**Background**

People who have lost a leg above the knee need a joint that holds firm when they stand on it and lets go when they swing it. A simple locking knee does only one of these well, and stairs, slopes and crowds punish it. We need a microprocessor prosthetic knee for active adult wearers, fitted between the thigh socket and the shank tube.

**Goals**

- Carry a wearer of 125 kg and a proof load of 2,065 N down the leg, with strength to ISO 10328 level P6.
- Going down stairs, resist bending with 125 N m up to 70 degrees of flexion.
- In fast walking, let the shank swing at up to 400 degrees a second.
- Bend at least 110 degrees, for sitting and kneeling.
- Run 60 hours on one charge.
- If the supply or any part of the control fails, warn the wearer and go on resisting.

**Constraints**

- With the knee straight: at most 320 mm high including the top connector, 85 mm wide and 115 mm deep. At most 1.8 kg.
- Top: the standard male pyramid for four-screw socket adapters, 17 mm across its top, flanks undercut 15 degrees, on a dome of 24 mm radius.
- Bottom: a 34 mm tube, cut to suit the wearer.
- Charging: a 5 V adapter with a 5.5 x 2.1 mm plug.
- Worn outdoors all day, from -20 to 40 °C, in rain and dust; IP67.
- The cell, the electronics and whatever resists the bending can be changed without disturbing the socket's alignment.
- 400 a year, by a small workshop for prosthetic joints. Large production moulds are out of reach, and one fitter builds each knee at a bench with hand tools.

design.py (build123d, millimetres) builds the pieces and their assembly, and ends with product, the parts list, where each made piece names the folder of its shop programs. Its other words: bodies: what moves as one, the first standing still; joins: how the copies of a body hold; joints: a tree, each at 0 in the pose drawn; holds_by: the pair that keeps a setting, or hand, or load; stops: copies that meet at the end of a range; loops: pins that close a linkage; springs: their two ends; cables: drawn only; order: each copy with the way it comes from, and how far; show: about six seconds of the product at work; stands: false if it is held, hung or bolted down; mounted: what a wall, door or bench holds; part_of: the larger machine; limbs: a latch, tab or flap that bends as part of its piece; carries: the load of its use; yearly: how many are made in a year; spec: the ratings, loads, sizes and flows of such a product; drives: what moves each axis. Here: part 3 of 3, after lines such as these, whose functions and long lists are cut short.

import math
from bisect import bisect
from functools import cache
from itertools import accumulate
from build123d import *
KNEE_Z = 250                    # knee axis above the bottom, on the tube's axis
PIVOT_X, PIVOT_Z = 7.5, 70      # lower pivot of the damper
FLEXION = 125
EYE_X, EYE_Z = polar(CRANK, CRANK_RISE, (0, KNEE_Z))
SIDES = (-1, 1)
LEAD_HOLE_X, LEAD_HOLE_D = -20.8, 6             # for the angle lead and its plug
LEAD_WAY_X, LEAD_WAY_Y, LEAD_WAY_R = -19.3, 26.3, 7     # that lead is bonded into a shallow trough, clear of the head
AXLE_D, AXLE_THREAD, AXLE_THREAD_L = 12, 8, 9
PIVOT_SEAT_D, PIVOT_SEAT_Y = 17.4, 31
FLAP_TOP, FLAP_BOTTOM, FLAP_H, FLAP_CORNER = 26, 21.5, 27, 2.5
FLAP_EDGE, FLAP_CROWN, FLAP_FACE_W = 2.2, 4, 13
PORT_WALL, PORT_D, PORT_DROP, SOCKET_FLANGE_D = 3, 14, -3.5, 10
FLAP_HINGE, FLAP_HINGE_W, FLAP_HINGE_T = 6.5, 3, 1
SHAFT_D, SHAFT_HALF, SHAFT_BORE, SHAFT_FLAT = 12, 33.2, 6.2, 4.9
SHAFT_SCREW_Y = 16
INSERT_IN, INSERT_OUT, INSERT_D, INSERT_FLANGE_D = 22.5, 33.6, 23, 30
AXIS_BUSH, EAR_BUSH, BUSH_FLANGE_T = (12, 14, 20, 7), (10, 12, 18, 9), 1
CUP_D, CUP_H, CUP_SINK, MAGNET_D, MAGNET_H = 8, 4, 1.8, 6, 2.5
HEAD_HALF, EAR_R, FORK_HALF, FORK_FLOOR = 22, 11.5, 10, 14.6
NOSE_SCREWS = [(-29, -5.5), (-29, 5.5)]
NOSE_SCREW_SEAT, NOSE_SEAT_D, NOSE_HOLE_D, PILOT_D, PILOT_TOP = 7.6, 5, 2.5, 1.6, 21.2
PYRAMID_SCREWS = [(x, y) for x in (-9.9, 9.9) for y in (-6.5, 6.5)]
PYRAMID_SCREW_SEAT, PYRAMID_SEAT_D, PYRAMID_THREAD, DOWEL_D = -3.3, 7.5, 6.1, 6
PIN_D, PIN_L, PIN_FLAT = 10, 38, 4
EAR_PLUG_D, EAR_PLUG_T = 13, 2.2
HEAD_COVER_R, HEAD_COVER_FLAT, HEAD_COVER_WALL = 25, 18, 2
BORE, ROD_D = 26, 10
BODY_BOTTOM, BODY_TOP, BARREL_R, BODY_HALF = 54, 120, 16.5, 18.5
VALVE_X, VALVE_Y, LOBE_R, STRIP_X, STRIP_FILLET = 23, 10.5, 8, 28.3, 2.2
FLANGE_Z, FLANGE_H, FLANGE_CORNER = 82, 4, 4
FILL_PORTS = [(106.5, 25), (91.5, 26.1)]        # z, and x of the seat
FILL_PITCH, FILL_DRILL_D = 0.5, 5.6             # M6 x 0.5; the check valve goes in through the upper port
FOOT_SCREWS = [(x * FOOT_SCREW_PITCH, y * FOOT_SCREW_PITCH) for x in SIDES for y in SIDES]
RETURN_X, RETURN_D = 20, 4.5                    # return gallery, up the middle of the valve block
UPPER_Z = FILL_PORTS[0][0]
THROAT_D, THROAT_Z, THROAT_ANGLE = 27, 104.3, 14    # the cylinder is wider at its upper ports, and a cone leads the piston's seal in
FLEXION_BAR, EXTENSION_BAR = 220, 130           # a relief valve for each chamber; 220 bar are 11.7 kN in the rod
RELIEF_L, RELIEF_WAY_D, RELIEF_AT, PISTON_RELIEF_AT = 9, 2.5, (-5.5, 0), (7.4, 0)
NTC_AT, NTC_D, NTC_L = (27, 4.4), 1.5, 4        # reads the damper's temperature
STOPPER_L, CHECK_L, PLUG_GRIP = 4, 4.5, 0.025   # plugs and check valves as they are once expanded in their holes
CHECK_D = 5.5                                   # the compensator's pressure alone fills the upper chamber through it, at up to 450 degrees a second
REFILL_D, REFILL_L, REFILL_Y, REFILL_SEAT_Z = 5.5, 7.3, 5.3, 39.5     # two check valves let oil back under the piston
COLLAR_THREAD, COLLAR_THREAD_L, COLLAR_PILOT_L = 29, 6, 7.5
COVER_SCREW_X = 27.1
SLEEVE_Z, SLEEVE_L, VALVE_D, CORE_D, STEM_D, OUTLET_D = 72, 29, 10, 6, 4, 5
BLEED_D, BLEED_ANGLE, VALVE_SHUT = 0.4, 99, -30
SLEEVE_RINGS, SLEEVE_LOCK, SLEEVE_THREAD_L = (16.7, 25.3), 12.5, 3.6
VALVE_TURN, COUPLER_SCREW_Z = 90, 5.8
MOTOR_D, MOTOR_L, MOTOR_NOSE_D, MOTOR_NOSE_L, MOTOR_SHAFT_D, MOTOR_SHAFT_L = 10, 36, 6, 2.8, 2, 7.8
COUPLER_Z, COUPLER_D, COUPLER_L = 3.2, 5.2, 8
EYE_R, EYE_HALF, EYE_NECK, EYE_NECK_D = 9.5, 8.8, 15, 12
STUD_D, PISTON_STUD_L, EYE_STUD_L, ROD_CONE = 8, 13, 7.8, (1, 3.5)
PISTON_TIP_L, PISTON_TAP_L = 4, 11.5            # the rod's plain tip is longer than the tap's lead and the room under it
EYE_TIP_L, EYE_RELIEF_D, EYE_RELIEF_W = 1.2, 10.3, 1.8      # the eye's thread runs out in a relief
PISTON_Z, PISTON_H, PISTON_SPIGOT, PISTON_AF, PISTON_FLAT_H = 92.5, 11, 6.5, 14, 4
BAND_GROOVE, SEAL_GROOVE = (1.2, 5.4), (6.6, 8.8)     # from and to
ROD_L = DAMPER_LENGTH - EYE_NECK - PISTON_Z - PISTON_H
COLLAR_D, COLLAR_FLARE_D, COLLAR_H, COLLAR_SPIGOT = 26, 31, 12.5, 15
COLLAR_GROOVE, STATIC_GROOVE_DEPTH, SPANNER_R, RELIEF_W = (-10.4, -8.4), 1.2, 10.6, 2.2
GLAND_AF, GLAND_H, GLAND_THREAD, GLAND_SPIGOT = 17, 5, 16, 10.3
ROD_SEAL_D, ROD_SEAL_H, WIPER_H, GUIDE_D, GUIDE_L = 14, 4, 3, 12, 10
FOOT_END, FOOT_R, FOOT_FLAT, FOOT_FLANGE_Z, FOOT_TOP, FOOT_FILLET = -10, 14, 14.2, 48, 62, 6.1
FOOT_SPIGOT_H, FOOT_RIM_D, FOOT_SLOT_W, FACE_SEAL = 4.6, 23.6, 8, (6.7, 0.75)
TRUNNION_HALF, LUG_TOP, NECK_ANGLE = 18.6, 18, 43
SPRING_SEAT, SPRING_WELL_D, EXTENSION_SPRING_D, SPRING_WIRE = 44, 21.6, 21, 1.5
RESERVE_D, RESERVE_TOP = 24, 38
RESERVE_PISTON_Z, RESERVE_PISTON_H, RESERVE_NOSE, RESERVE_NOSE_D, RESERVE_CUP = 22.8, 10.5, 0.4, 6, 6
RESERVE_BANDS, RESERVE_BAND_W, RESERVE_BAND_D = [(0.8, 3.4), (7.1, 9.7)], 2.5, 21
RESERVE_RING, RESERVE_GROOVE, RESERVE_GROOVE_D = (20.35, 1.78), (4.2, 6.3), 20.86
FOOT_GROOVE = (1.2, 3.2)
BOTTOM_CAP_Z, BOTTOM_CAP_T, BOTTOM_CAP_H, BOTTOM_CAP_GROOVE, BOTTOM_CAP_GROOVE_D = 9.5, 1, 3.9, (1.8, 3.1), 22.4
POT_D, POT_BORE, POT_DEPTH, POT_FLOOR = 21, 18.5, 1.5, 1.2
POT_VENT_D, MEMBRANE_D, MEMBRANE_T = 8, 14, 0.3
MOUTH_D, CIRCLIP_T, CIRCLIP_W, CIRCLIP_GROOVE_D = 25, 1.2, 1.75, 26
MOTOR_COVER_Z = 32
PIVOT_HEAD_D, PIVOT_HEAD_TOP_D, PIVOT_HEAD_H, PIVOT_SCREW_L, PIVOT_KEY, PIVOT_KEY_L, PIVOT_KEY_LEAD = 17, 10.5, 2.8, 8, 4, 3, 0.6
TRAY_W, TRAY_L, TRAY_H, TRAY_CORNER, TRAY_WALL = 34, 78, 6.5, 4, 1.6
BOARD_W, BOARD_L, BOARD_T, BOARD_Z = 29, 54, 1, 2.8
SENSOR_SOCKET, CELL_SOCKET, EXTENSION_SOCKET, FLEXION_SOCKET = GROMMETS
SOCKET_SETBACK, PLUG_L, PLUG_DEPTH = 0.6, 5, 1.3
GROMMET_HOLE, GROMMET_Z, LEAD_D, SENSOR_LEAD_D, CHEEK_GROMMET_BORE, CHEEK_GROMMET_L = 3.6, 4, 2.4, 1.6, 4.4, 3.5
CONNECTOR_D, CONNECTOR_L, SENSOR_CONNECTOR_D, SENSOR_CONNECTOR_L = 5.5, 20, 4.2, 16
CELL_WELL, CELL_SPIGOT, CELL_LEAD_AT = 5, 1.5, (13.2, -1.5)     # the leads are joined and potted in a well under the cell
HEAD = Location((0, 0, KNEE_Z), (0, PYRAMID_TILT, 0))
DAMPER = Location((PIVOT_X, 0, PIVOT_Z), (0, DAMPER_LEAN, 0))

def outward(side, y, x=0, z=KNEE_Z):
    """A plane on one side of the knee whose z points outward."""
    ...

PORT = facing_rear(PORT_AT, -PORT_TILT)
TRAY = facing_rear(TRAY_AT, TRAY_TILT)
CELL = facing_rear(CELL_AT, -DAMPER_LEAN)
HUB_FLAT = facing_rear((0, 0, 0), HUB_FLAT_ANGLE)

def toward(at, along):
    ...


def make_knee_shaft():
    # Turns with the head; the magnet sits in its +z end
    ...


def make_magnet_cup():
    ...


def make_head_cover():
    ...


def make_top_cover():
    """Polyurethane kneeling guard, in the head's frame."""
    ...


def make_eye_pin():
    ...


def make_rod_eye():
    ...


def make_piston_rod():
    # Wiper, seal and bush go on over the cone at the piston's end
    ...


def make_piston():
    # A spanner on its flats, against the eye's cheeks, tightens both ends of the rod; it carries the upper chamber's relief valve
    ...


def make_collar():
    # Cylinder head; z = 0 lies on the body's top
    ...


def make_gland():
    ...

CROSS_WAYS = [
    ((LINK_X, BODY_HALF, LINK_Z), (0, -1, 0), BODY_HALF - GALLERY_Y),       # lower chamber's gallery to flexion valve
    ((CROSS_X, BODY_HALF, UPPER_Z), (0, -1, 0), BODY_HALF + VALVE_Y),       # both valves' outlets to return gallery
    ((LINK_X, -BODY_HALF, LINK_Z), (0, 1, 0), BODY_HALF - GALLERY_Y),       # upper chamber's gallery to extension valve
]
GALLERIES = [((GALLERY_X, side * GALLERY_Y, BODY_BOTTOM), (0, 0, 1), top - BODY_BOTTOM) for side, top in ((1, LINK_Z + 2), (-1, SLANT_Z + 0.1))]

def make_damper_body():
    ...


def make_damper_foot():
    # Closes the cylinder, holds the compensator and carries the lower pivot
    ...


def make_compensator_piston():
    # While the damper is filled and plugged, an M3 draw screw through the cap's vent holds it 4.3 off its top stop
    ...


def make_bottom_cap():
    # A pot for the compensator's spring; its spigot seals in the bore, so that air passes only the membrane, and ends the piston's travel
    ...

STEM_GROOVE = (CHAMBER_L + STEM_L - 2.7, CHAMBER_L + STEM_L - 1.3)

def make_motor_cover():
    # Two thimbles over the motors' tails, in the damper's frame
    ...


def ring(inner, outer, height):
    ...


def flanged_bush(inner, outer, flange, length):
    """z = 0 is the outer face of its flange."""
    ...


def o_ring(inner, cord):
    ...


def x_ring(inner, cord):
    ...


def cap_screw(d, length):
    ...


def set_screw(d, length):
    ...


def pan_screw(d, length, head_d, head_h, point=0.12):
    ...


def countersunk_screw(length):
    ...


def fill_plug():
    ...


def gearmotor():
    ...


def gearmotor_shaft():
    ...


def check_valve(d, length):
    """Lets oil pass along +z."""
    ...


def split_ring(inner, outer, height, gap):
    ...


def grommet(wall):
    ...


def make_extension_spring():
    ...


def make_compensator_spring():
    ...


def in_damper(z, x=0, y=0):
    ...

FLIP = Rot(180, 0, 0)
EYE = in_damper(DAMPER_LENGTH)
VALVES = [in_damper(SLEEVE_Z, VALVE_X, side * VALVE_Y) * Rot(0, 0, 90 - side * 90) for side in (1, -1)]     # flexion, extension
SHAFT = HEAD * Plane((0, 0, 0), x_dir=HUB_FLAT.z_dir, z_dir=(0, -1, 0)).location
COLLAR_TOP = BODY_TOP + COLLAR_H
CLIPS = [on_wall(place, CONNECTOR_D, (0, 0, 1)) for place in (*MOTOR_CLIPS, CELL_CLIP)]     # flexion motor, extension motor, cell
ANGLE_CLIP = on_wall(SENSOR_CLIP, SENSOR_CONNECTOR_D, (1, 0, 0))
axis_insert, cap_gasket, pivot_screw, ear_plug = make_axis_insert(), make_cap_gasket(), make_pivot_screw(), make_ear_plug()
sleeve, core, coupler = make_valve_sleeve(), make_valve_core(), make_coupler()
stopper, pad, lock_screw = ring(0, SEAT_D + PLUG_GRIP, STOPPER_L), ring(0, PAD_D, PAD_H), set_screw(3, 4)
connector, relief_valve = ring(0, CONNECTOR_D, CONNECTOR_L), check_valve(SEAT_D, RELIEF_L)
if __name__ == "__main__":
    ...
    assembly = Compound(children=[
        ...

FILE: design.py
        *[HEAD * Pos(x, y, PYRAMID_SCREW_SEAT) * FLIP * cap_screw(4, 25) for x, y in PYRAMID_SCREWS],  # Pyramid screw
        HEAD * make_top_cover(),  # Top cover-1
        *[HEAD * Pos(x, y, NOSE_SCREW_SEAT) * FLIP * pan_screw(2.2, 13, 4.2, 1.8, None) for x, y in NOSE_SCREWS],  # Top cover screw
        HEAD * make_head_cover(),  # Head cover-1
        HEAD * HUB_FLAT.offset(HEAD_COVER_FLAT).location * countersunk_screw(8),  # Head cover screw-1
        SHAFT * make_knee_shaft(),  # Knee shaft-1
        *[HEAD * HUB_FLAT.location * Pos(side * SHAFT_SCREW_Y, 0, SHAFT_FLAT + 8) * set_screw(5, 8) for side in SIDES],  # Shaft screw
        SHAFT * Pos(0, 0, SHAFT_HALF - CUP_SINK - CUP_H) * make_magnet_cup(),  # Magnet cup-1
        SHAFT * Pos(0, 0, SHAFT_HALF - CUP_SINK - MAGNET_H) * ring(0, MAGNET_D, MAGNET_H),  # Magnet-1
        *[outward(side, FORK_HALF - BUSH_FLANGE_T, EYE_X, EYE_Z).location * flanged_bush(*EAR_BUSH) for side in SIDES],  # Ear bush
        *[outward(side, HEAD_HALF - EAR_PLUG_T, EYE_X, EYE_Z).location * ear_plug for side in SIDES],  # Ear plug

        EYE * make_rod_eye(),  # Rod eye-1
        EYE * Rot(90, 0, 0) * make_eye_pin(),  # Eye pin-1
        EYE * toward((PIN_FLAT + 5, 0, 0), (1, 0, 0)) * set_screw(5, 5),  # Eye screw-1
        in_damper(PISTON_Z + PISTON_H) * make_piston_rod(),  # Piston rod-1
        in_damper(PISTON_Z) * make_piston(),  # Piston-1
        in_damper(PISTON_Z + BAND_GROOVE[0] + 0.1) * split_ring(23, BORE - 0.04, 4, 1.5),  # Guide band-1
        in_damper(PISTON_Z + SEAL_GROOVE[0] + 0.1) * ring(20.5, BORE, 2),  # Piston seal-1
        in_damper(PISTON_Z + PISTON_H, *PISTON_RELIEF_AT) * FLIP * relief_valve,  # Relief valve-1

        DAMPER * make_damper_body(),  # Damper body-1
        *[DAMPER * toward(at, along) * stopper for at, along, _ in CROSS_WAYS + GALLERIES],  # Sealing plug
        in_damper(BODY_BOTTOM, *NTC_AT) * ring(0, NTC_D, NTC_L),  # Thermistor-1
        in_damper(REFILL_SEAT_Z + RELIEF_L, *RELIEF_AT) * FLIP * relief_valve,  # Flexion relief valve-1
        DAMPER * toward((THROAT_D / 2 + CHECK_L, 0, UPPER_Z), (-1, 0, 0)) * check_valve(CHECK_D, CHECK_L),  # Check valve-1
        *[in_damper(REFILL_SEAT_Z, 0, side * REFILL_Y) * check_valve(REFILL_D, REFILL_L) for side in SIDES],  # Refill valve
        *[DAMPER * toward((seat, 0, z), (1, 0, 0)) * fill_plug() for z, seat in FILL_PORTS],  # Fill plug
        in_damper(BODY_TOP) * make_collar(),  # Collar-1
        in_damper(BODY_TOP - COLLAR_SPIGOT) * ring(ROD_D, GUIDE_D, GUIDE_L),  # Rod bush-1
        in_damper(COLLAR_TOP - GLAND_SPIGOT - 0.2 - ROD_SEAL_H) * ring(ROD_D - 0.7, ROD_SEAL_D, ROD_SEAL_H),  # Rod seal-1
        in_damper(COLLAR_TOP) * Rot(0, 0, 30) * make_gland(),  # Gland-1
        in_damper(COLLAR_TOP + GLAND_H - WIPER_H) * ring(ROD_D - 0.5, ROD_SEAL_D, WIPER_H),  # Wiper-1
        in_damper(BODY_TOP + sum(COLLAR_GROOVE) / 2) * o_ring(24, 1.5),  # Collar O-ring-1
        in_damper(BODY_BOTTOM + sum(FOOT_GROOVE) / 2) * o_ring(23, 1.5),  # Cylinder O-ring-1
        DAMPER * make_damper_foot(),  # Damper foot-1
        in_damper(BODY_BOTTOM - FACE_SEAL[1] / 2, RETURN_X) * o_ring(4.5, 1),  # Gallery O-ring-1
        *[in_damper(FOOT_FLANGE_Z, x, y) * FLIP * cap_screw(4, 14) for x, y in FOOT_SCREWS],  # Foot screw
        *[outward(side, TRUNNION_HALF + BUSH_FLANGE_T, PIVOT_X, PIVOT_Z).location * FLIP * flanged_bush(*AXIS_BUSH) for side in SIDES],  # Pivot bush
        in_damper(SPRING_SEAT) * make_extension_spring(),  # Extension spring-1
        in_damper(RESERVE_PISTON_Z) * make_compensator_piston(),  # Compensator piston-1
        in_damper(RESERVE_PISTON_Z + sum(RESERVE_GROOVE) / 2) * x_ring(*RESERVE_RING),  # Compensator X-ring-1
        *[in_damper(RESERVE_PISTON_Z + z + 0.05) * split_ring(RESERVE_BAND_D, RESERVE_D - 0.04, RESERVE_BAND_W, 1.5) for z, _ in RESERVE_BANDS],  # Compensator band
        in_damper(BOTTOM_CAP_Z - POT_DEPTH) * make_compensator_spring(),  # Compensator spring-1
        in_damper(BOTTOM_CAP_Z) * make_bottom_cap(),  # Bottom cap-1
        in_damper(BOTTOM_CAP_Z + sum(BOTTOM_CAP_GROOVE) / 2) * o_ring(22, 1),  # Bottom cap O-ring-1
        in_damper(BOTTOM_CAP_Z - POT_DEPTH - POT_FLOOR - MEMBRANE_T) * ring(0, MEMBRANE_D, MEMBRANE_T),  # Vent membrane-1
        in_damper(BOTTOM_CAP_Z - CIRCLIP_T) * split_ring(CIRCLIP_GROOVE_D - 2 * CIRCLIP_W, CIRCLIP_GROOVE_D, CIRCLIP_T, 5),  # Circlip-1

        *[valve * sleeve for valve in VALVES],  # Valve sleeve
        *[valve * Pos(0, 0, SLEEVE_RINGS[0]) * o_ring(8, 1) for valve in VALVES],  # Sleeve O-ring
        *[valve * Pos(0, 0, SLEEVE_RINGS[1]) * o_ring(7.5, 1) for valve in VALVES],  # Nose O-ring
        *[valve * toward((0, VALVE_D / 2 + 3, SLEEVE_LOCK), (0, 1, 0)) * lock_screw for valve in VALVES],  # Sleeve screw
        *[valve * core for valve in VALVES],  # Valve core
        *[valve * Pos(0, 0, sum(STEM_GROOVE) / 2) * o_ring(2.4, 1) for valve in VALVES],  # Stem O-ring
        *[valve * Pos(0, 0, COUPLER_Z) * coupler for valve in VALVES],  # Coupler
        *[valve * toward((0, 3.75, COUPLER_SCREW_Z), (0, 1, 0)) * set_screw(1.6, 3) for valve in VALVES],  # Coupler screw
        *[valve * gearmotor() for valve in VALVES],  # Gearmotor
        *[valve * gearmotor_shaft() for valve in VALVES],  # Gearmotor shaft
        DAMPER * make_motor_cover(),  # Motor cover-1
        *[in_damper(MOTOR_COVER_Z, VALVE_X, side * VALVE_Y) * grommet(TRAY_WALL) for side in SIDES],  # Motor grommet
        in_damper(BODY_BOTTOM - 5, COVER_SCREW_X) * FLIP * cap_screw(2.5, 10),  # Motor cover screw-1
    ])


# ================================================================ product
def point(place, x=0, y=0, z=0):
    return [round(v, 3) for v in (place * Pos(x, y, z)).position]


def way(place, x=0, y=0, z=0):
    return [round(b - a, 4) for a, b in zip(place.position, (place * Pos(x, y, z)).position)]


def copies(name, count):
    return [f"{name}-{k + 1}" for k in range(count)]


def made(name, material, finish, **more):
    return {name: {"folder": name.lower().replace(" ", "_"), "material": material, "finish": finish, **more}}


def bought(name, what, finish=None, material=None, grams=None, **more):
    facts = {"finish": finish, "material": material, "grams": grams}
    return {name: {"bought": what, **{key: value for key, value in facts.items() if value}, **more}}


def thread(male, d, pitch, z0, z1, x=0, y=0):
    return {"male": male, "d": d, "pitch": pitch, "from": [x, y, z0], "to": [x, y, z1]}


def put(names, direction, travel=30):
    return {"put": [names] if isinstance(names, str) else names, "from": list(direction), "travel": travel}


def first(*names):
    return {"put": list(names)}


def both_sides(name, travel=30):
    return [put(f"{name}-{k + 1}", (0, side, 0), travel) for k, side in enumerate(SIDES)]


def valve_steps(k):
    outside = way(VALVES[k - 1], y=1)
    return [
        {"group": f"core {k}", "steps": [first(f"Valve core-{k}"), put(f"Stem O-ring-{k}", DOWN)]},
        {"group": f"drive {k}", "steps": [first(f"Gearmotor-{k}", f"Gearmotor shaft-{k}"), put(f"Coupler-{k}", ALONG)]},
        {"group": f"valve {k}", "steps": [first(f"Valve sleeve-{k}"), put([f"Sleeve O-ring-{k}", f"Nose O-ring-{k}"], ALONG),
                                          put(f"@core {k}", ALONG), put(f"@drive {k}", DOWN), put(f"Coupler screw-{k}", outside, 10)]}]


def lead(*through, d=LEAD_D):
    return {"d": d, "finish": "black rubber", "through": [list(step) for step in through]}


def connector_end(k, end, heading):
    """The front (-1) or rear (1) end of the connector in a clip."""
    x, y, z = point(CLIPS[k])
    return "frame", [x + end * CONNECTOR_L / 2, y, z], [heading, 0, 0]


def into_tray(socket):
    x, end = socket
    return [("frame", point(TRAY.location, x, end * y, GROMMET_Z), way(TRAY.location, y=-end)) for y in (TRAY_L / 2 + 2, BOARD_L / 2 + PLUG_L - 1.5)]


def down_the_front(side, socket):
    return [("frame", [-12, side * 24.5, 125], [0, 0, -1]), ("frame", [-6, side * 24, 66.5], [-0.2, -side * 0.2, -1.2]),
            ("frame", [-13, side * 15.3, 58.5], [-0.7, -side * 0.9, 0.1]), *into_tray(socket)]


def motor_leads(k, side, socket):
    """Under the motor a loop hangs free, which takes up the damper's swing."""
    tail = lambda z: ("damper", point(DAMPER, VALVE_X, side * VALVE_Y, MOTOR_COVER_Z + z), DOWN)
    return [lead(tail(3.8), tail(-3), ("frame", [20, side * 21.5, 85], [-0.8, side, 0]), ("frame", [8, side * 27.5, 95], [-0.3, 0, 1]),
                 ("frame", [31, side * 22, 127], [0.7, -side * 0.1, 1]), ("frame", [40, side * 24.5, 156.5], [-0.1, side * 0.1, 0.7]), connector_end(k, 1, -1)),
            lead(connector_end(k, -1, -1), ("frame", [-13, side * 24.3, 166], [-1, -side * 0.15, 0]), ("frame", [-23.5, side * 16, 163], [-0.35, -side, -0.45]),
                 *into_tray(socket))]


def cell_outlet(side, y):
    return point(CELL.location, side * CELL_LEAD_AT[0], y, CELL_LEAD_AT[1])


ALONG, DOWN, BACK = way(DAMPER, z=1), way(DAMPER, z=-1), way(DAMPER, x=1)
HEAD_UP, HEAD_DOWN, HUB_OUT = way(HEAD, z=1), way(HEAD, z=-1), way(HEAD * HUB_FLAT.location, z=1)
TRAY_OUT, TRAY_DOWN, PORT_OUT, PORT_IN = way(TRAY.location, z=1), way(TRAY.location, y=-1), way(PORT.location, z=1), way(PORT.location, z=-1)
CELL_UP, CELL_DOWN = way(CELL.location, y=1), way(CELL.location, y=-1)
ALUMINIUM, STAINLESS, HARD_STAINLESS, GREY = "aluminium 7075-T6", "stainless steel 303", "stainless steel 420", "#808080"
GEARMOTOR = "planetary gear motor 10 mm 64:1, 3.7 V 0.7 W, 5 ohm, with encoder"
RELIEF_VALVE = "insert relief valve 4 x 9, opens at {} bar"     # a nominal size
GROMMET = "rubber grommet 2.4 x 3.6 x 1.6"      # its bore as the lead stretches it
FLANGED_BUSH, IN_LINE = "flanged PTFE-lined bronze bush {}x{}x{}x{}", "screw-locked in-line plug and socket {} x {}, {} ways, key {}, 1 A each, IP67"
PISTON_TOP_STOP, PISTON_BOTTOM_STOP = BODY_TOP - COLLAR_SPIGOT - PISTON_Z - PISTON_H, FOOT_TOP - PISTON_Z
# The rod's volume moves the compensator by 5; the rest of its travel takes oil from -25 to 115 C and the loss of 1 ml, and the controller warns at 70 C
RESERVE_TOP_STOP, RESERVE_BOTTOM_STOP = RESERVE_TOP - RESERVE_PISTON_Z - RESERVE_PISTON_H - RESERVE_NOSE, BOTTOM_CAP_Z + BOTTOM_CAP_H - RESERVE_PISTON_Z
VALVE_NAMES = ("flexion valve", "extension valve")

product = {
    "name": "Microprocessor hydraulic knee",
    "yearly": 400,
    "part_of": "above-knee prosthesis",
    "stands": False,
    "mounted": ["Frame-1"],
    "pieces": {
        **made("Frame", "aluminium A356", "#161616 paint"),
        **made("Bumper", "TPU", "black rubber"),       # 90 Shore A
        **made("Axis insert", ALUMINIUM, "aluminium"),
        **made("Pivot axle", HARD_STAINLESS, "stainless steel",
               threads=[thread(False, AXLE_THREAD, 1, side * PIVOT_SEAT_Y, side * (PIVOT_SEAT_Y - AXLE_THREAD_L)) for side in SIDES]),
        **made("Pivot screw", STAINLESS, "blackened steel", threads=[thread(True, AXLE_THREAD, 1, -1.5, -PIVOT_SCREW_L)]),
        **made("Angle board", "FR4", "green"),
        **made("Cap gasket", "foam", "black rubber"),
        **made("Left cap", "PA12", f"{GREY} paint"),
        **made("Right cap", "PA12", f"{GREY} paint"),
        **made("Flap", "silicone", f"{GREY} plastic"),
        **made("Tray", "PA12", "dark grey plastic"),
        **made("Main board", "FR4", "green"),
        **made("Tray gasket", "foam", "black rubber"),
        **made("Tray lid", "phenolic laminate", "black plastic"),
        **made("Battery holder", "PA12", "black plastic"),
        **made("Battery lid", "PA12", "black plastic"),
        **made("Head", ALUMINIUM, "polished aluminium"),
        **made("Pyramid", HARD_STAINLESS, "polished stainless steel"),
        **made("Top cover", "TPU", f"{GREY} plastic"),
        **made("Head cover", "PA12", f"{GREY} paint"),
        **made("Knee shaft", HARD_STAINLESS, "stainless steel"),
        **made("Magnet cup", ALUMINIUM, "aluminium"),
        **made("Ear plug", "silicone", f"{GREY} plastic"),
        **made("Rod eye", STAINLESS, "polished stainless steel", threads=[thread(False, ROD_D, 1, -EYE_NECK, EYE_STUD_L - EYE_RELIEF_W - EYE_NECK)]),
        **made("Eye pin", HARD_STAINLESS, "stainless steel"),
        **made("Piston rod", HARD_STAINLESS, "chrome",
               threads=[thread(True, STUD_D, 1, 0, PISTON_TIP_L - PISTON_STUD_L), thread(True, ROD_D, 1, ROD_L, ROD_L + EYE_STUD_L - EYE_TIP_L)]),
        **made("Piston", ALUMINIUM, "aluminium", threads=[thread(False, STUD_D, 1, PISTON_H - PISTON_TAP_L, PISTON_H)]),
        **made("Damper body", ALUMINIUM, "polished aluminium", threads=[thread(False, COLLAR_THREAD, 1, BODY_TOP, BODY_TOP - COLLAR_THREAD_L)]),
        **made("Collar", STAINLESS, "polished stainless steel",
               threads=[thread(True, COLLAR_THREAD, 1, -1.5, -COLLAR_THREAD_L), thread(False, GLAND_THREAD, 1, COLLAR_H, COLLAR_H - 6.5)]),
        **made("Gland", STAINLESS, "stainless steel", threads=[thread(True, GLAND_THREAD, 1, -1.5, -6)]),
        **made("Damper foot", ALUMINIUM, "aluminium"),
        **made("Extension spring", "spring steel", "steel"),
        **made("Compensator piston", ALUMINIUM, "aluminium"),
        **made("Compensator spring", "stainless steel 304", "stainless steel"),
        **made("Bottom cap", ALUMINIUM, "aluminium"),
        **made("Valve sleeve", HARD_STAINLESS, "stainless steel"),
        **made("Valve core", HARD_STAINLESS, "stainless steel"),
        **made("Coupler", "brass C360", "brass"),
        **made("Motor cover", "PA12", "black plastic"),
        **bought("Clamp screw", "ISO4762 M5x20", "blackened steel"),
        **bought("Long clamp screw", "ISO4762 M5x25", "blackened steel"),
        **bought("Lip seal", "shaft seal G 12x16x3", "black rubber", "rubber NBR"),
        **bought("Knee bush", FLANGED_BUSH.format(*AXIS_BUSH), "bronze", "bronze"),
        **bought("Stop pad", "polyurethane buffer 6 x 4, 90 Shore A", "black rubber", "TPU"),
        **bought("Sensor screw", "ISO7045 M1.6x3", "stainless steel"),
        **bought("Board screw", "ISO7045 M2x4", "stainless steel"),
        **bought("Vibrator", "coin vibration motor 8 x 2.7, 3 V 0.2 W", "steel", "steel", 0.8),
        **bought("Grommet", GROMMET, "black rubber", "rubber EPDM"),
        **bought("Motor grommet", GROMMET, "black rubber", "rubber EPDM"),
        **bought("Cheek grommet", f"push-in rubber grommet {CHEEK_GROMMET_BORE} x {LEAD_HOLE_D} x {CHEEK_GROMMET_L}", "black rubber", "rubber EPDM"),
        **bought("Board insert", "INSERT M2x3"),
        **bought("Plug", "keyed cable plug JST SHR-06V-S, 6 ways, 1 A each", "white plastic", "PA6"),
        **bought("Flexion plug", "keyed cable plug JST SHR-08V-S, 8 ways, 1 A each", "white plastic", "PA6"),
        **bought("Sensor plug", "keyed cable plug JST SHR-04V-S, 4 ways", "white plastic", "PA6"),
        **bought("Flexion connector", IN_LINE.format(CONNECTOR_D, CONNECTOR_L, 8, "A"), "black plastic", "PA6", 1.5),
        **bought("Connector", IN_LINE.format(CONNECTOR_D, CONNECTOR_L, 6, "A"), "black plastic", "PA6", 1.5),
        **bought("Cell connector", IN_LINE.format(CONNECTOR_D, CONNECTOR_L, 6, "B"), "black plastic", "PA6", 1.5),
        **bought("Sensor connector", IN_LINE.format(SENSOR_CONNECTOR_D, SENSOR_CONNECTOR_L, 4, "A"), "black plastic", "PA6", 0.8),
        **bought("Connector clip", "self-adhesive cable clip for 5.5", "black plastic", "PA6", flexible=True),
        **bought("Sensor clip", "self-adhesive cable clip for 4.2", "black plastic", "PA6", flexible=True),
        **bought("Reserve capacitor", "flat supercapacitor 220 mF 5.5 V, 0.3 ohm, 21 x 14 x 2.2", "aluminium", "aluminium", 1),
        **bought("Thermistor", "NTC bead 100k, 1.5 x 4", "black plastic", "glass"),
        **bought("Lid screw", "TAPPING 2.2x8", "stainless steel"),
        **bought("Tray screw", "ISO7380 M3x6", "stainless steel"),
        **bought("Battery", "lithium-polymer cell 703045, 3.7 V 1000 mAh, with protection and thermistor", "aluminium", "aluminium", 20),
        **bought("Charging socket", "sealed DC panel socket 5.5 x 2.1, M8x1, IP67, 1 A", "steel", "brass", 3, threads=[thread(True, 8, 1, 0, -8)]),
        **bought("Socket nut", "panel nut M8x1, 10 across flats", "steel", "brass", threads=[thread(False, 8, 1, 0, 2)]),
        **bought("Threaded insert", "INSERT M3x4"),
        **bought("Holder screw", "ISO10642 M3x8", "stainless steel"),
        **bought("Pyramid dowel", "ISO2338 6x12", "stainless steel"),
        **bought("Pyramid screw", "ISO4762 M4x25", "zinc steel"),       # class 12.9, zinc flake
        **bought("Top cover screw", "TAPPING 2.2x13", "stainless steel"),
        **bought("Head cover screw", "ISO10642 M3x8", "stainless steel"),
        **bought("Shaft screw", "ISO4026 M5x8", "stainless steel"),
        **bought("Magnet", "MAGNET 6x2.5"),     # magnetised across its diameter
        **bought("Ear bush", FLANGED_BUSH.format(*EAR_BUSH), "bronze", "bronze"),
        **bought("Eye screw", "ISO4026 M5x5", "stainless steel"),
        **bought("Guide band", "split PTFE guide ring 26x23x4", "brown plastic", "PTFE", flexible=True),
        **bought("Piston seal", "double-acting piston seal for a groove 26x21.1x2.2, PTFE glide ring on an NBR O-ring", "black rubber", "rubber NBR"),
        **bought("Sealing plug", "expander sealing plug 4 x 4, 350 bar", "stainless steel", "stainless steel"),
        **bought("Check valve", f"insert check valve {CHECK_D} x {CHECK_L}, 0.1 bar", "stainless steel", "stainless steel"),      # a nominal size
        **bought("Refill valve", "insert check valve 5.5 x 7.3, 0.1 bar", "stainless steel", "stainless steel"),
        **bought("Relief valve", RELIEF_VALVE.format(EXTENSION_BAR), "stainless steel", "stainless steel"),
        **bought("Flexion relief valve", RELIEF_VALVE.format(FLEXION_BAR), "stainless steel", "stainless steel"),
        **bought("Vent membrane", "self-adhesive vent 14 x 8, ePTFE on a polyester backing, IP67", "white plastic", "PET"),
        **bought("Fill plug", f"screw plug M6x{FILL_PITCH} with captive NBR seal", "stainless steel", "stainless steel", threads=[thread(True, 6, FILL_PITCH, 0, -3)]),
        **bought("Rod bush", "PTFE-lined bronze bush 10x12x10", "bronze", "bronze"),
        **bought("Rod seal", "U-cup rod seal 10x14x4, NBR", "black rubber", "rubber NBR"),
        **bought("Wiper", "press-in wiper seal SD 10x14x3, steel-backed NBR", "black rubber", "rubber NBR"),
        **bought("Collar O-ring", "ORING 24x1.5", material="rubber NBR"),
        **bought("Cylinder O-ring", "ORING 23x1.5", material="rubber NBR"),       # 90 Shore A, like those of collar, sleeve and nose
        **bought("Gallery O-ring", "ORING 4.5x1", material="rubber NBR"),
        **bought("Foot screw", "ISO4762 M4x14", "stainless steel"),
        **bought("Pivot bush", FLANGED_BUSH.format(*AXIS_BUSH), "bronze", "bronze"),
        **bought("Compensator X-ring", "X-ring seal {}x{}, NBR".format(*RESERVE_RING), "black rubber", "rubber NBR"),
        **bought("Compensator band", f"split PTFE guide ring {RESERVE_D}x{RESERVE_BAND_D}x{RESERVE_BAND_W}", "brown plastic", "PTFE", flexible=True),
        **bought("Bottom cap O-ring", "ORING 22x1", material="rubber NBR"),
        **bought("Circlip", "snap ring for bores SB 25, 1.2 x 1.75", "stainless steel", "stainless spring steel", flexible=True),
        **bought("Sleeve O-ring", "ORING 8x1", material="rubber NBR"),
        **bought("Nose O-ring", "ORING 7.5x1", material="rubber NBR"),
        **bought("Sleeve screw", "ISO4026 M3x4", "stainless steel"),
        **bought("Stem O-ring", "ORING 2.4x1", material="rubber NBR"),
        **bought("Coupler screw", "ISO4026 M1.6x3", "stainless steel"),
        **bought("Gearmotor", GEARMOTOR, "steel", "steel", 13, threads=[thread(True, MOTOR_NOSE_D, 0.5, 0, MOTOR_NOSE_L)]),
        **bought("Gearmotor shaft", GEARMOTOR, "steel", "steel", 0.3),
        **bought("Motor cover screw", "ISO4762 M2.5x10", "stainless steel"),
    },
    "bodies": {
        "frame": ["Frame-1"],
        "head": ["Head-1", "Pyramid-1", "Pyramid dowel-1", *copies("Pyramid screw", 4), "Top cover-1", *copies("Top cover screw", 2), "Head cover-1",
                 "Head cover screw-1", "Knee shaft-1", *copies("Shaft screw", 2), "Magnet cup-1", "Magnet-1",
                 *copies("Ear bush", 2), *copies("Ear plug", 2)],
        "damper": ["Damper body-1", *copies("Sealing plug", 5), "Check valve-1", *copies("Refill valve", 2), *copies("Fill plug", 2), "Collar-1", "Rod bush-1",
                   "Rod seal-1", "Gland-1", "Wiper-1", "Collar O-ring-1", "Cylinder O-ring-1", "Damper foot-1", "Gallery O-ring-1", *copies("Foot screw", 4),
                   *copies("Pivot bush", 2), "Extension spring-1", "Compensator spring-1", "Bottom cap-1", "Circlip-1", *copies("Valve sleeve", 2),
                   *copies("Sleeve O-ring", 2), *copies("Nose O-ring", 2), *copies("Sleeve screw", 2), *copies("Gearmotor", 2), "Motor cover-1",
                   *copies("Motor grommet", 2), "Motor cover screw-1", "Flexion relief valve-1", "Thermistor-1", "Vent membrane-1", "Bottom cap O-ring-1"],
        "rod": ["Piston rod-1", "Rod eye-1", "Eye pin-1", "Eye screw-1", "Piston-1", "Guide band-1", "Piston seal-1", "Relief valve-1"],
        "compensator": ["Compensator piston-1", "Compensator X-ring-1", *copies("Compensator band", 2)],
        **{f"{name} core": [f"{piece}-{k + 1}" for piece in ("Valve core", "Stem O-ring", "Coupler", "Coupler screw", "Gearmotor shaft")]
           for k, name in enumerate(VALVE_NAMES)},
    },
    # Threads in metal take threadlocker, but for the clamp screws and fill plugs; the motor cover is bedded in sealant
    "joins": [
        *[join for k in (1, 2) for join in (
            [f"Axis insert-{k}", "Frame-1", "press"], [f"Knee bush-{k}", f"Axis insert-{k}", "press"], [f"Lip seal-{k}", f"Axis insert-{k}", "press"],
            [f"Threaded insert-{k}", "Battery holder-1", "press"], [f"Ear bush-{k}", "Head-1", "press"], [f"Ear plug-{k}", "Head-1", "snap"],
            [f"Pivot bush-{k}", "Damper foot-1", "press"], [f"Stop pad-{k}", "Frame-1", "glue"], [f"Refill valve-{k}", "Damper foot-1", "press"],
            [f"Motor grommet-{k}", "Motor cover-1", "snap"])],
        *[[name, "Frame-1", "glue"] for name in (*copies("Connector clip", 3), "Sensor clip-1", "Cheek grommet-1")],
        *[[f"{name}-1", held, "clamp"] for name, held in zip(("Flexion connector", "Connector", "Cell connector", "Sensor connector"),
                                                             (*copies("Connector clip", 3), "Sensor clip-1"))],
        *[[name, "Tray-1", "snap"] for name in copies("Grommet", 4)],
        *[[name, "Damper body-1", "press"] for name in copies("Sealing plug", 5)],
        ["Relief valve-1", "Piston-1", "press"], ["Flexion relief valve-1", "Damper foot-1", "press"], ["Check valve-1", "Damper body-1", "press"],
        ["Thermistor-1", "Damper body-1", "glue"], ["Vent membrane-1", "Bottom cap-1", "glue"], ["Bumper-1", "Frame-1", "press"],
        ["Left cap-1", "Axis insert-1", "snap"], ["Right cap-1", "Axis insert-2", "snap"], ["Flap-1", "Frame-1", "press"],
        *[[name, "Tray-1", "press"] for name in copies("Board insert", 2)],
        ["Vibrator-1", "Main board-1", "glue"], ["Reserve capacitor-1", "Main board-1", "glue"], ["Battery lid-1", "Battery holder-1", "glue"],
        ["Pyramid dowel-1", "Head-1", "press"], ["Magnet cup-1", "Knee shaft-1", "glue"], ["Magnet-1", "Magnet cup-1", "glue"],
        ["Rod bush-1", "Collar-1", "press"], ["Wiper-1", "Gland-1", "press"], ["Circlip-1", "Damper foot-1", "snap"],
    ],
    "joints": [
        {"name": "knee", "type": "hinge", "on": "frame", "moves": "head", "at": [0, 0, KNEE_Z], "axis": [0, 1, 0], "range": [0, FLEXION], "holds_by": "load"},
        # The lower pivot has no stops of its own: the linkage swings it by 12.5 degrees, and moves the piston by 28.7
        {"name": "lower pivot", "type": "hinge", "on": "frame", "moves": "damper", "at": [PIVOT_X, 0, PIVOT_Z], "axis": [0, 1, 0]},
        {"name": "piston", "type": "slide", "on": "damper", "moves": "rod", "at": point(DAMPER, z=PISTON_Z), "axis": ALONG,
         "range": [PISTON_BOTTOM_STOP, PISTON_TOP_STOP]},
        {"name": "compensator", "type": "slide", "on": "damper", "moves": "compensator", "at": point(DAMPER, z=RESERVE_PISTON_Z), "axis": ALONG,
         "range": [RESERVE_BOTTOM_STOP, RESERVE_TOP_STOP], "holds_by": "load"},
        *[{"name": name, "type": "hinge", "on": "damper", "moves": f"{name} core", "at": point(valve), "axis": ALONG,
           "range": [-VALVE_TURN / 2, VALVE_TURN / 2]} for name, valve in zip(VALVE_NAMES, VALVES)],     # open at the upper end
    ],

    # The flap bends along its whole width
    "limbs": [{"name": "flap", "of": "Flap-1", "box": [[-FLAP_TOP, -FLAP_H, -PORT_WALL], [FLAP_TOP, FLAP_HINGE, FLAP_CROWN + 1]],
               "at": point(PORT.location, 0, FLAP_HINGE, FLAP_CROWN - FLAP_HINGE_T / 2), "axis": [0, -1, 0], "range": [0, 110]}],
    "loops": [{"between": ["rod", "head"], "at": point(EYE), "axis": [0, 1, 0]}],
    "stops": [
        {"joint": "knee", "at": 0, "between": ["Head-1", "Bumper-1"]},
        {"joint": "knee", "at": FLEXION, "between": ["Head-1", "Stop pad-1"]},
        {"joint": "compensator", "at": RESERVE_BOTTOM_STOP, "between": ["Compensator piston-1", "Bottom cap-1"]},
        {"joint": "compensator", "at": RESERVE_TOP_STOP, "between": ["Compensator piston-1", "Damper foot-1"]},
    ],
    "springs": [
        {"copy": "Extension spring-1", "from": ["damper", point(DAMPER, z=SPRING_SEAT)], "to": ["rod", point(DAMPER, z=PISTON_Z)]},
        {"copy": "Compensator spring-1", "from": ["damper", point(DAMPER, z=BOTTOM_CAP_Z - POT_DEPTH)],
         "to": ["compensator", point(DAMPER, z=RESERVE_PISTON_Z + RESERVE_CUP)]},
    ],
    # The knee itself is only braked. Each valve: 0.7 mN m at the motor (1.4 stalled) x 64 x 0.7, and 17,000 rpm / 64
    "drives": [{"joint": name, "by": [f"Gearmotor-{k + 1}", f"Gearmotor shaft-{k + 1}"], "rated": 0.03, "peak": 0.06, "speed": 1600, "brake": False}
               for k, name in enumerate(VALVE_NAMES)],
    # Rails: VBUS, 5 V 0.25 A from the charging socket to the charger U3, which reads the cell's thermistor; F3, D5 and D2 guard it against a wrong adapter;
    #   VBAT, 3.7 V 1.7 A from the cell through the 2 A fuse F1; VRES, 1.7 A from VBAT through the ideal diode U7 and Q3, which report a lost cell;
    #   it is backed by the 220 mF reserve capacitor, which holds five moves of a valve and the alarm; VEXT, 0.75 A from VRES through the 1 A fuse F2;
    #   +3V3, 0.2 A from VRES through U4 to processor and radio U1, inertial sensor U2 and vibrator, all inside the tray;
    #   VSENS, 25 mA from +3V3 through the 50 mA limiter U8 to encoders and angle board; U1 switches it off while the leg is still,
    #   and on again when U2 reports motion.
    # Flexion motor, 0.75 A stalled: driver U5 (1.8 A, interlocked) on VRES; its encoder and the damper's thermistor on U1; by the flexion connector to J1.
    # Extension motor: driver U6 on VEXT, its encoder on U1, by Connector-1 to J2. Angle board: I2C on U1, by the sensor connector to J3.
    # Cell, its thermistor and the charging input: by the cell connector to J4; a short lead joins socket and cell case. Vibrator: switched by Q1.
    # There is no stop button. In the safe mode both valves stand on their stops: flexion is damped by the bleed hole, and extension is free.
    #   If the cell runs down, VBAT fails or a sensor's lead shorts, U1 sets that mode, from the reserve if need be, and gives the alarm;
    #   if U1 stops, its watchdog lets go of its pins, and U5 and U6 then set it by themselves.
    # Each lead is bonded in its grommet, which takes the pull; angle board, the well of the cell case and the socket's tail are potted; the compound isn't drawn
    # Each connector is a plug and a socket, drawn as one; the board's plugs get their contacts once the lead is through its grommet
    "cables": [
        *motor_leads(0, 1, FLEXION_SOCKET),
        *motor_leads(1, -1, EXTENSION_SOCKET),
        lead(*[("damper", point(DAMPER, *NTC_AT, z), DOWN) for z in (BODY_BOTTOM, MOTOR_COVER_Z + 8)],
             ("damper", point(DAMPER, VALVE_X + 1, VALVE_Y - 1.5, MOTOR_COVER_Z + 3.2), way(DAMPER, -0.55, 0.83)), d=0.8),
        lead(("frame", [LEAD_HOLE_X + 5.5, 0.9 - INSERT_OUT, KNEE_Z + 2], [-1, 0.3, 0]), ("frame", [LEAD_HOLE_X + 0.2, -26.2, KNEE_Z - 0.7], [0, 0.9, -0.7]),
             *[("frame", [LEAD_WAY_X, SENSOR_LEAD_D / 2 + 0.1 - LEAD_WAY_Y, KNEE_Z - drop], [0, 0, -1]) for drop in (9, 32)],
             ("frame", point(ANGLE_CLIP, z=SENSOR_CONNECTOR_L / 2), [0, 0, -1]), d=SENSOR_LEAD_D),
        lead(("frame", point(ANGLE_CLIP, z=-SENSOR_CONNECTOR_L / 2), [0, 0, -1]), ("frame", [-12, -27.5, 166], [0, 0, -1]), *down_the_front(-1, SENSOR_SOCKET)),
        lead(("frame", cell_outlet(1, 2), CELL_DOWN), ("frame", cell_outlet(1, -3), CELL_DOWN), ("frame", [36, 18.5, 78.5], [-0.8, 0.7, -0.1]),
             ("frame", [26.5, 25.5, 86], [-0.3, 0.1, 0.9]), ("frame", [33.5, 24.5, 142], [-0.3, 0, 1.2]), connector_end(2, 1, -1)),
        lead(connector_end(2, -1, -1), ("frame", [-9, 25.3, 142], [-0.25, 0, -1]), *down_the_front(1, CELL_SOCKET)),
        lead(("frame", point(PORT.location, 0, PORT_DROP, -PORT_WALL - 13), [-0.4, -1, 0]), ("frame", [35, -11, 75.5], [0.7, -0.7, 0.6]),
             ("frame", cell_outlet(-1, -3), CELL_UP), ("frame", cell_outlet(-1, 2), CELL_UP)),
    ],
    # The damper is filled under vacuum with about 28 ml of MIL-PRF-5606 oil, and plugged; then the compensator's draw screw comes out,
    # and the membrane covers the vent. The oil isn't drawn
    # In service the cell is changed with its sealed case, which comes out at the rear with the knee bent.
    # The damper follows once its eye pin and pivot axle are out, and then the tray; the head stays in.
    "order": [
        first("Frame-1"),
        *[{"put": [f"{name}-{k + 1}"], "path": [[0, -side * 13, 0], [0, 0, 40]]} for name in ("Axis insert", "Knee bush") for k, side in enumerate(SIDES)],
        put("Lip seal-1", (0, -1, 0)),
        put("Cheek grommet-1", (0, -1, 0)),
        put("Bumper-1", (0, 0, 1)),
        put(copies("Stop pad", 2), (1, 0, 0), 90),
        {"group": "board", "steps": [first("Main board-1"), put("Vibrator-1", TRAY_OUT), put("Reserve capacitor-1", way(TRAY.location, z=-1))]},
        {"group": "tray", "steps": [
            first("Tray-1"), put(["Grommet-1", "Grommet-2"], TRAY_DOWN), put(["Grommet-3", "Grommet-4"], way(TRAY.location, y=1)),
            put(copies("Board insert", 2), TRAY_OUT), put("@board", TRAY_OUT), put(copies("Board screw", 2), TRAY_OUT),
            *[{"put": names, "path": [way(TRAY.location, y=4 * end), way(TRAY.location, z=20)]}
              for names, end in ((["Plug-1", "Sensor plug-1"], -1), (["Plug-2", "Flexion plug-1"], 1))],
            put("Tray gasket-1", TRAY_OUT), put("Tray lid-1", TRAY_OUT), put(copies("Lid screw", 6), TRAY_OUT)]},
        {"put": ["@tray"], "path": [way(TRAY.location, z=28), [0, 0, 215]]},
        put(copies("Tray screw", 2), TRAY_OUT, 100),
        {"group": "battery", "steps": [
            first("Battery holder-1"), put(copies("Threaded insert", 2), PORT_OUT), put("Charging socket-1", PORT_OUT), put("Socket nut-1", PORT_IN),
            put("Battery-1", CELL_UP, 60), put("Battery lid-1", CELL_UP)]},
        {"put": ["@battery"], "path": [[-12, 0, 2], [0, 0, 215]]},
        put(copies("Holder screw", 2), PORT_OUT),
        put("Flap-1", PORT_OUT),        # pliers reach its tail through the tube socket, while the damper is still out
        {"put": ["Connector clip-3"], "path": [[0, -10, 0], [40, 0, 60]]},
        {"put": ["Cell connector-1"], "path": [[0, 0, 8], [0, -10, 0], [40, 0, 60]]},
        *[{"put": [name], "path": [[0, -side * 10, 0], [60, 0, rise]]}
          for name, side, rise in (("Connector clip-1", 1, 40), ("Connector clip-2", -1, 40), ("Sensor clip-1", -1, 0))],
        put("Angle board-1", (0, -1, 0)),
        put(copies("Sensor screw", 2), (0, -1, 0)),
        put("Sensor connector-1", (1, 0, 0), 60),
        *valve_steps(1), *valve_steps(2),
        {"group": "reserve piston", "steps": [first("Compensator piston-1"), put("Compensator X-ring-1", ALONG), put("Compensator band-1", DOWN),
                                              put("Compensator band-2", ALONG)]},
        {"group": "bottom cap", "steps": [first("Bottom cap-1"), put("Bottom cap O-ring-1", ALONG)]},
        {"group": "foot", "steps": [
            first("Damper foot-1"), put([*copies("Refill valve", 2), "Flexion relief valve-1"], ALONG), *both_sides("Pivot bush"), put("@reserve piston", DOWN, 55),
            put("Compensator spring-1", DOWN, 45), put("@bottom cap", DOWN, 40), put("Circlip-1", DOWN), put(["Cylinder O-ring-1", "Gallery O-ring-1"], ALONG),
            put("Extension spring-1", ALONG)]},
        {"group": "piston", "steps": [first("Piston-1"), put("Guide band-1", DOWN), put("Piston seal-1", ALONG), put("Relief valve-1", ALONG)]},
        {"group": "collar", "steps": [first("Collar-1"), put("Rod bush-1", DOWN), put("Collar O-ring-1", DOWN), put("Rod seal-1", ALONG),
                                      put("Gland-1", ALONG), put("Wiper-1", ALONG)]},
        {"group": "rod", "steps": [first("Rod eye-1"), put("Piston rod-1", DOWN), put("@collar", DOWN, 60), put("@piston", DOWN)]},
        {"group": "motor cover", "steps": [first("Motor cover-1"), put(copies("Motor grommet", 2), DOWN)]},
        {"group": "damper", "steps": [
            first("Damper body-1"), *[put(f"Sealing plug-{k + 1}", way(DAMPER, *(-v for v in along))) for k, (_, along, _) in enumerate(CROSS_WAYS + GALLERIES)],
            put("Thermistor-1", DOWN), put("Check valve-1", BACK), put("@valve 1", DOWN, 55), put("@valve 2", DOWN, 55),
            put("Sleeve screw-1", (0, 1, 0)), put("Sleeve screw-2", (0, -1, 0)), put("@rod", ALONG, 40), put("@foot", DOWN, 65),
            put(copies("Foot screw", 4), DOWN, 80), put(copies("Fill plug", 2), BACK), put("Vent membrane-1", DOWN),
            put("@motor cover", DOWN, 70), put("Motor cover screw-1", DOWN, 70)]},
        put("@damper", ALONG, 215),
        put("Pivot axle-1", (0, -1, 0), 70),
        *both_sides("Pivot screw"),
        *[{"put": [name], "path": [[0, 0, 6], [0, -side * 3, 0], [50, 0, 40]]} for name, side in (("Flexion connector-1", 1), ("Connector-1", -1))],
        {"group": "head", "steps": [
            first("Head-1"), *[{"put": [f"Ear bush-{k + 1}"], "path": [[0, -side * 8.5, 0], [30, 0, 0]]} for k, side in enumerate(SIDES)],
            put("Pyramid dowel-1", HEAD_UP), put("Pyramid-1", HEAD_UP),
            put(copies("Pyramid screw", 4), HEAD_DOWN, 40), put("Top cover-1", HEAD_UP), put(copies("Top cover screw", 2), HEAD_DOWN, 40),
            put("Head cover-1", HEAD_DOWN), put("Head cover screw-1", HUB_OUT)]},
        put("@head", (0, 0, 1), 50),
        {"group": "shaft", "steps": [first("Knee shaft-1"), put("Magnet cup-1", (0, -1, 0)), put("Magnet-1", (0, -1, 0))]},
        put("@shaft", (0, 1, 0), 70),
        put(copies("Shaft screw", 2), HUB_OUT, 40),
        put("Lip seal-2", (0, 1, 0)),
        put("Eye pin-1", (0, -1, 0), 55),
        put("Eye screw-1", BACK),
        *both_sides("Ear plug"),
        *both_sides("Cap gasket"),
        put("Left cap-1", (0, -1, 0)),
        put("Right cap-1", (0, 1, 0)),
        put(["Clamp screw-1", "Long clamp screw-1"], (0, -1, 0), 45),
    ],
    "show": [
        {"move": {"flexion valve": -12, "extension valve": 45}, "seconds": 0.3},
        {"move": {"knee": 15, "compensator": -1.1}, "seconds": 0.5},
        {"move": {"knee": 0, "compensator": 0, "flexion valve": 45}, "seconds": 0.5},
        {"move": {"knee": 60, "compensator": -4.1}, "seconds": 0.7},
        {"move": {"knee": 0, "compensator": 0, "flexion valve": -12, "extension valve": 24}, "seconds": 0.7},
        {"move": {"knee": FLEXION, "compensator": -4.3, "flexion valve": -8}, "seconds": 1.8},
        {"move": {"knee": 0, "compensator": 0, "extension valve": 45}, "seconds": 1.5},
    ],
    "carries": [{"on": ["Pyramid-1"], "newtons": 1230}],     # a wearer of 125 kg
    "spec": {
        "grams": 1450,
        "size": [103, 75, 288],
        "volts": 3.7,
        "ip": 67,
        "run_hours": 60,
        # Flexion drives the oil under the piston, and extension that over it, through its valve into the return gallery
        "flows": [{"of": "hydraulic oil", "bar": bar, "in": point(DAMPER, z=z, y=y), "out": point(DAMPER, RETURN_X, 0, FLANGE_Z), "bore": 2,
                   "open": {name: VALVE_TURN / 2}, "shut": {name: VALVE_SHUT}}
                  for name, bar, y, z in zip(VALVE_NAMES, (FLEXION_BAR, 40), (0, 11), (FLANGE_Z, UPPER_Z - 0.5))],
        # Going down stairs asks up to 1 N m a kg of the wearer. The lever is 16 long at 60 degrees, 11.9 at 70 and 7.3 at 80, so the relief valve
        # lets the knee hold 187, 139 and 85 N m; as in all knees with a linear damper, it holds nothing at the dead centre, where the wearer sits
        "loads": [{"on": "Pyramid-1", "newtons": 2065, "way": [0, 0, -1]}, {"joint": "knee", "newton_metres": 125}, {"in": "Damper body-1", "bar": FLEXION_BAR}],
    },
}
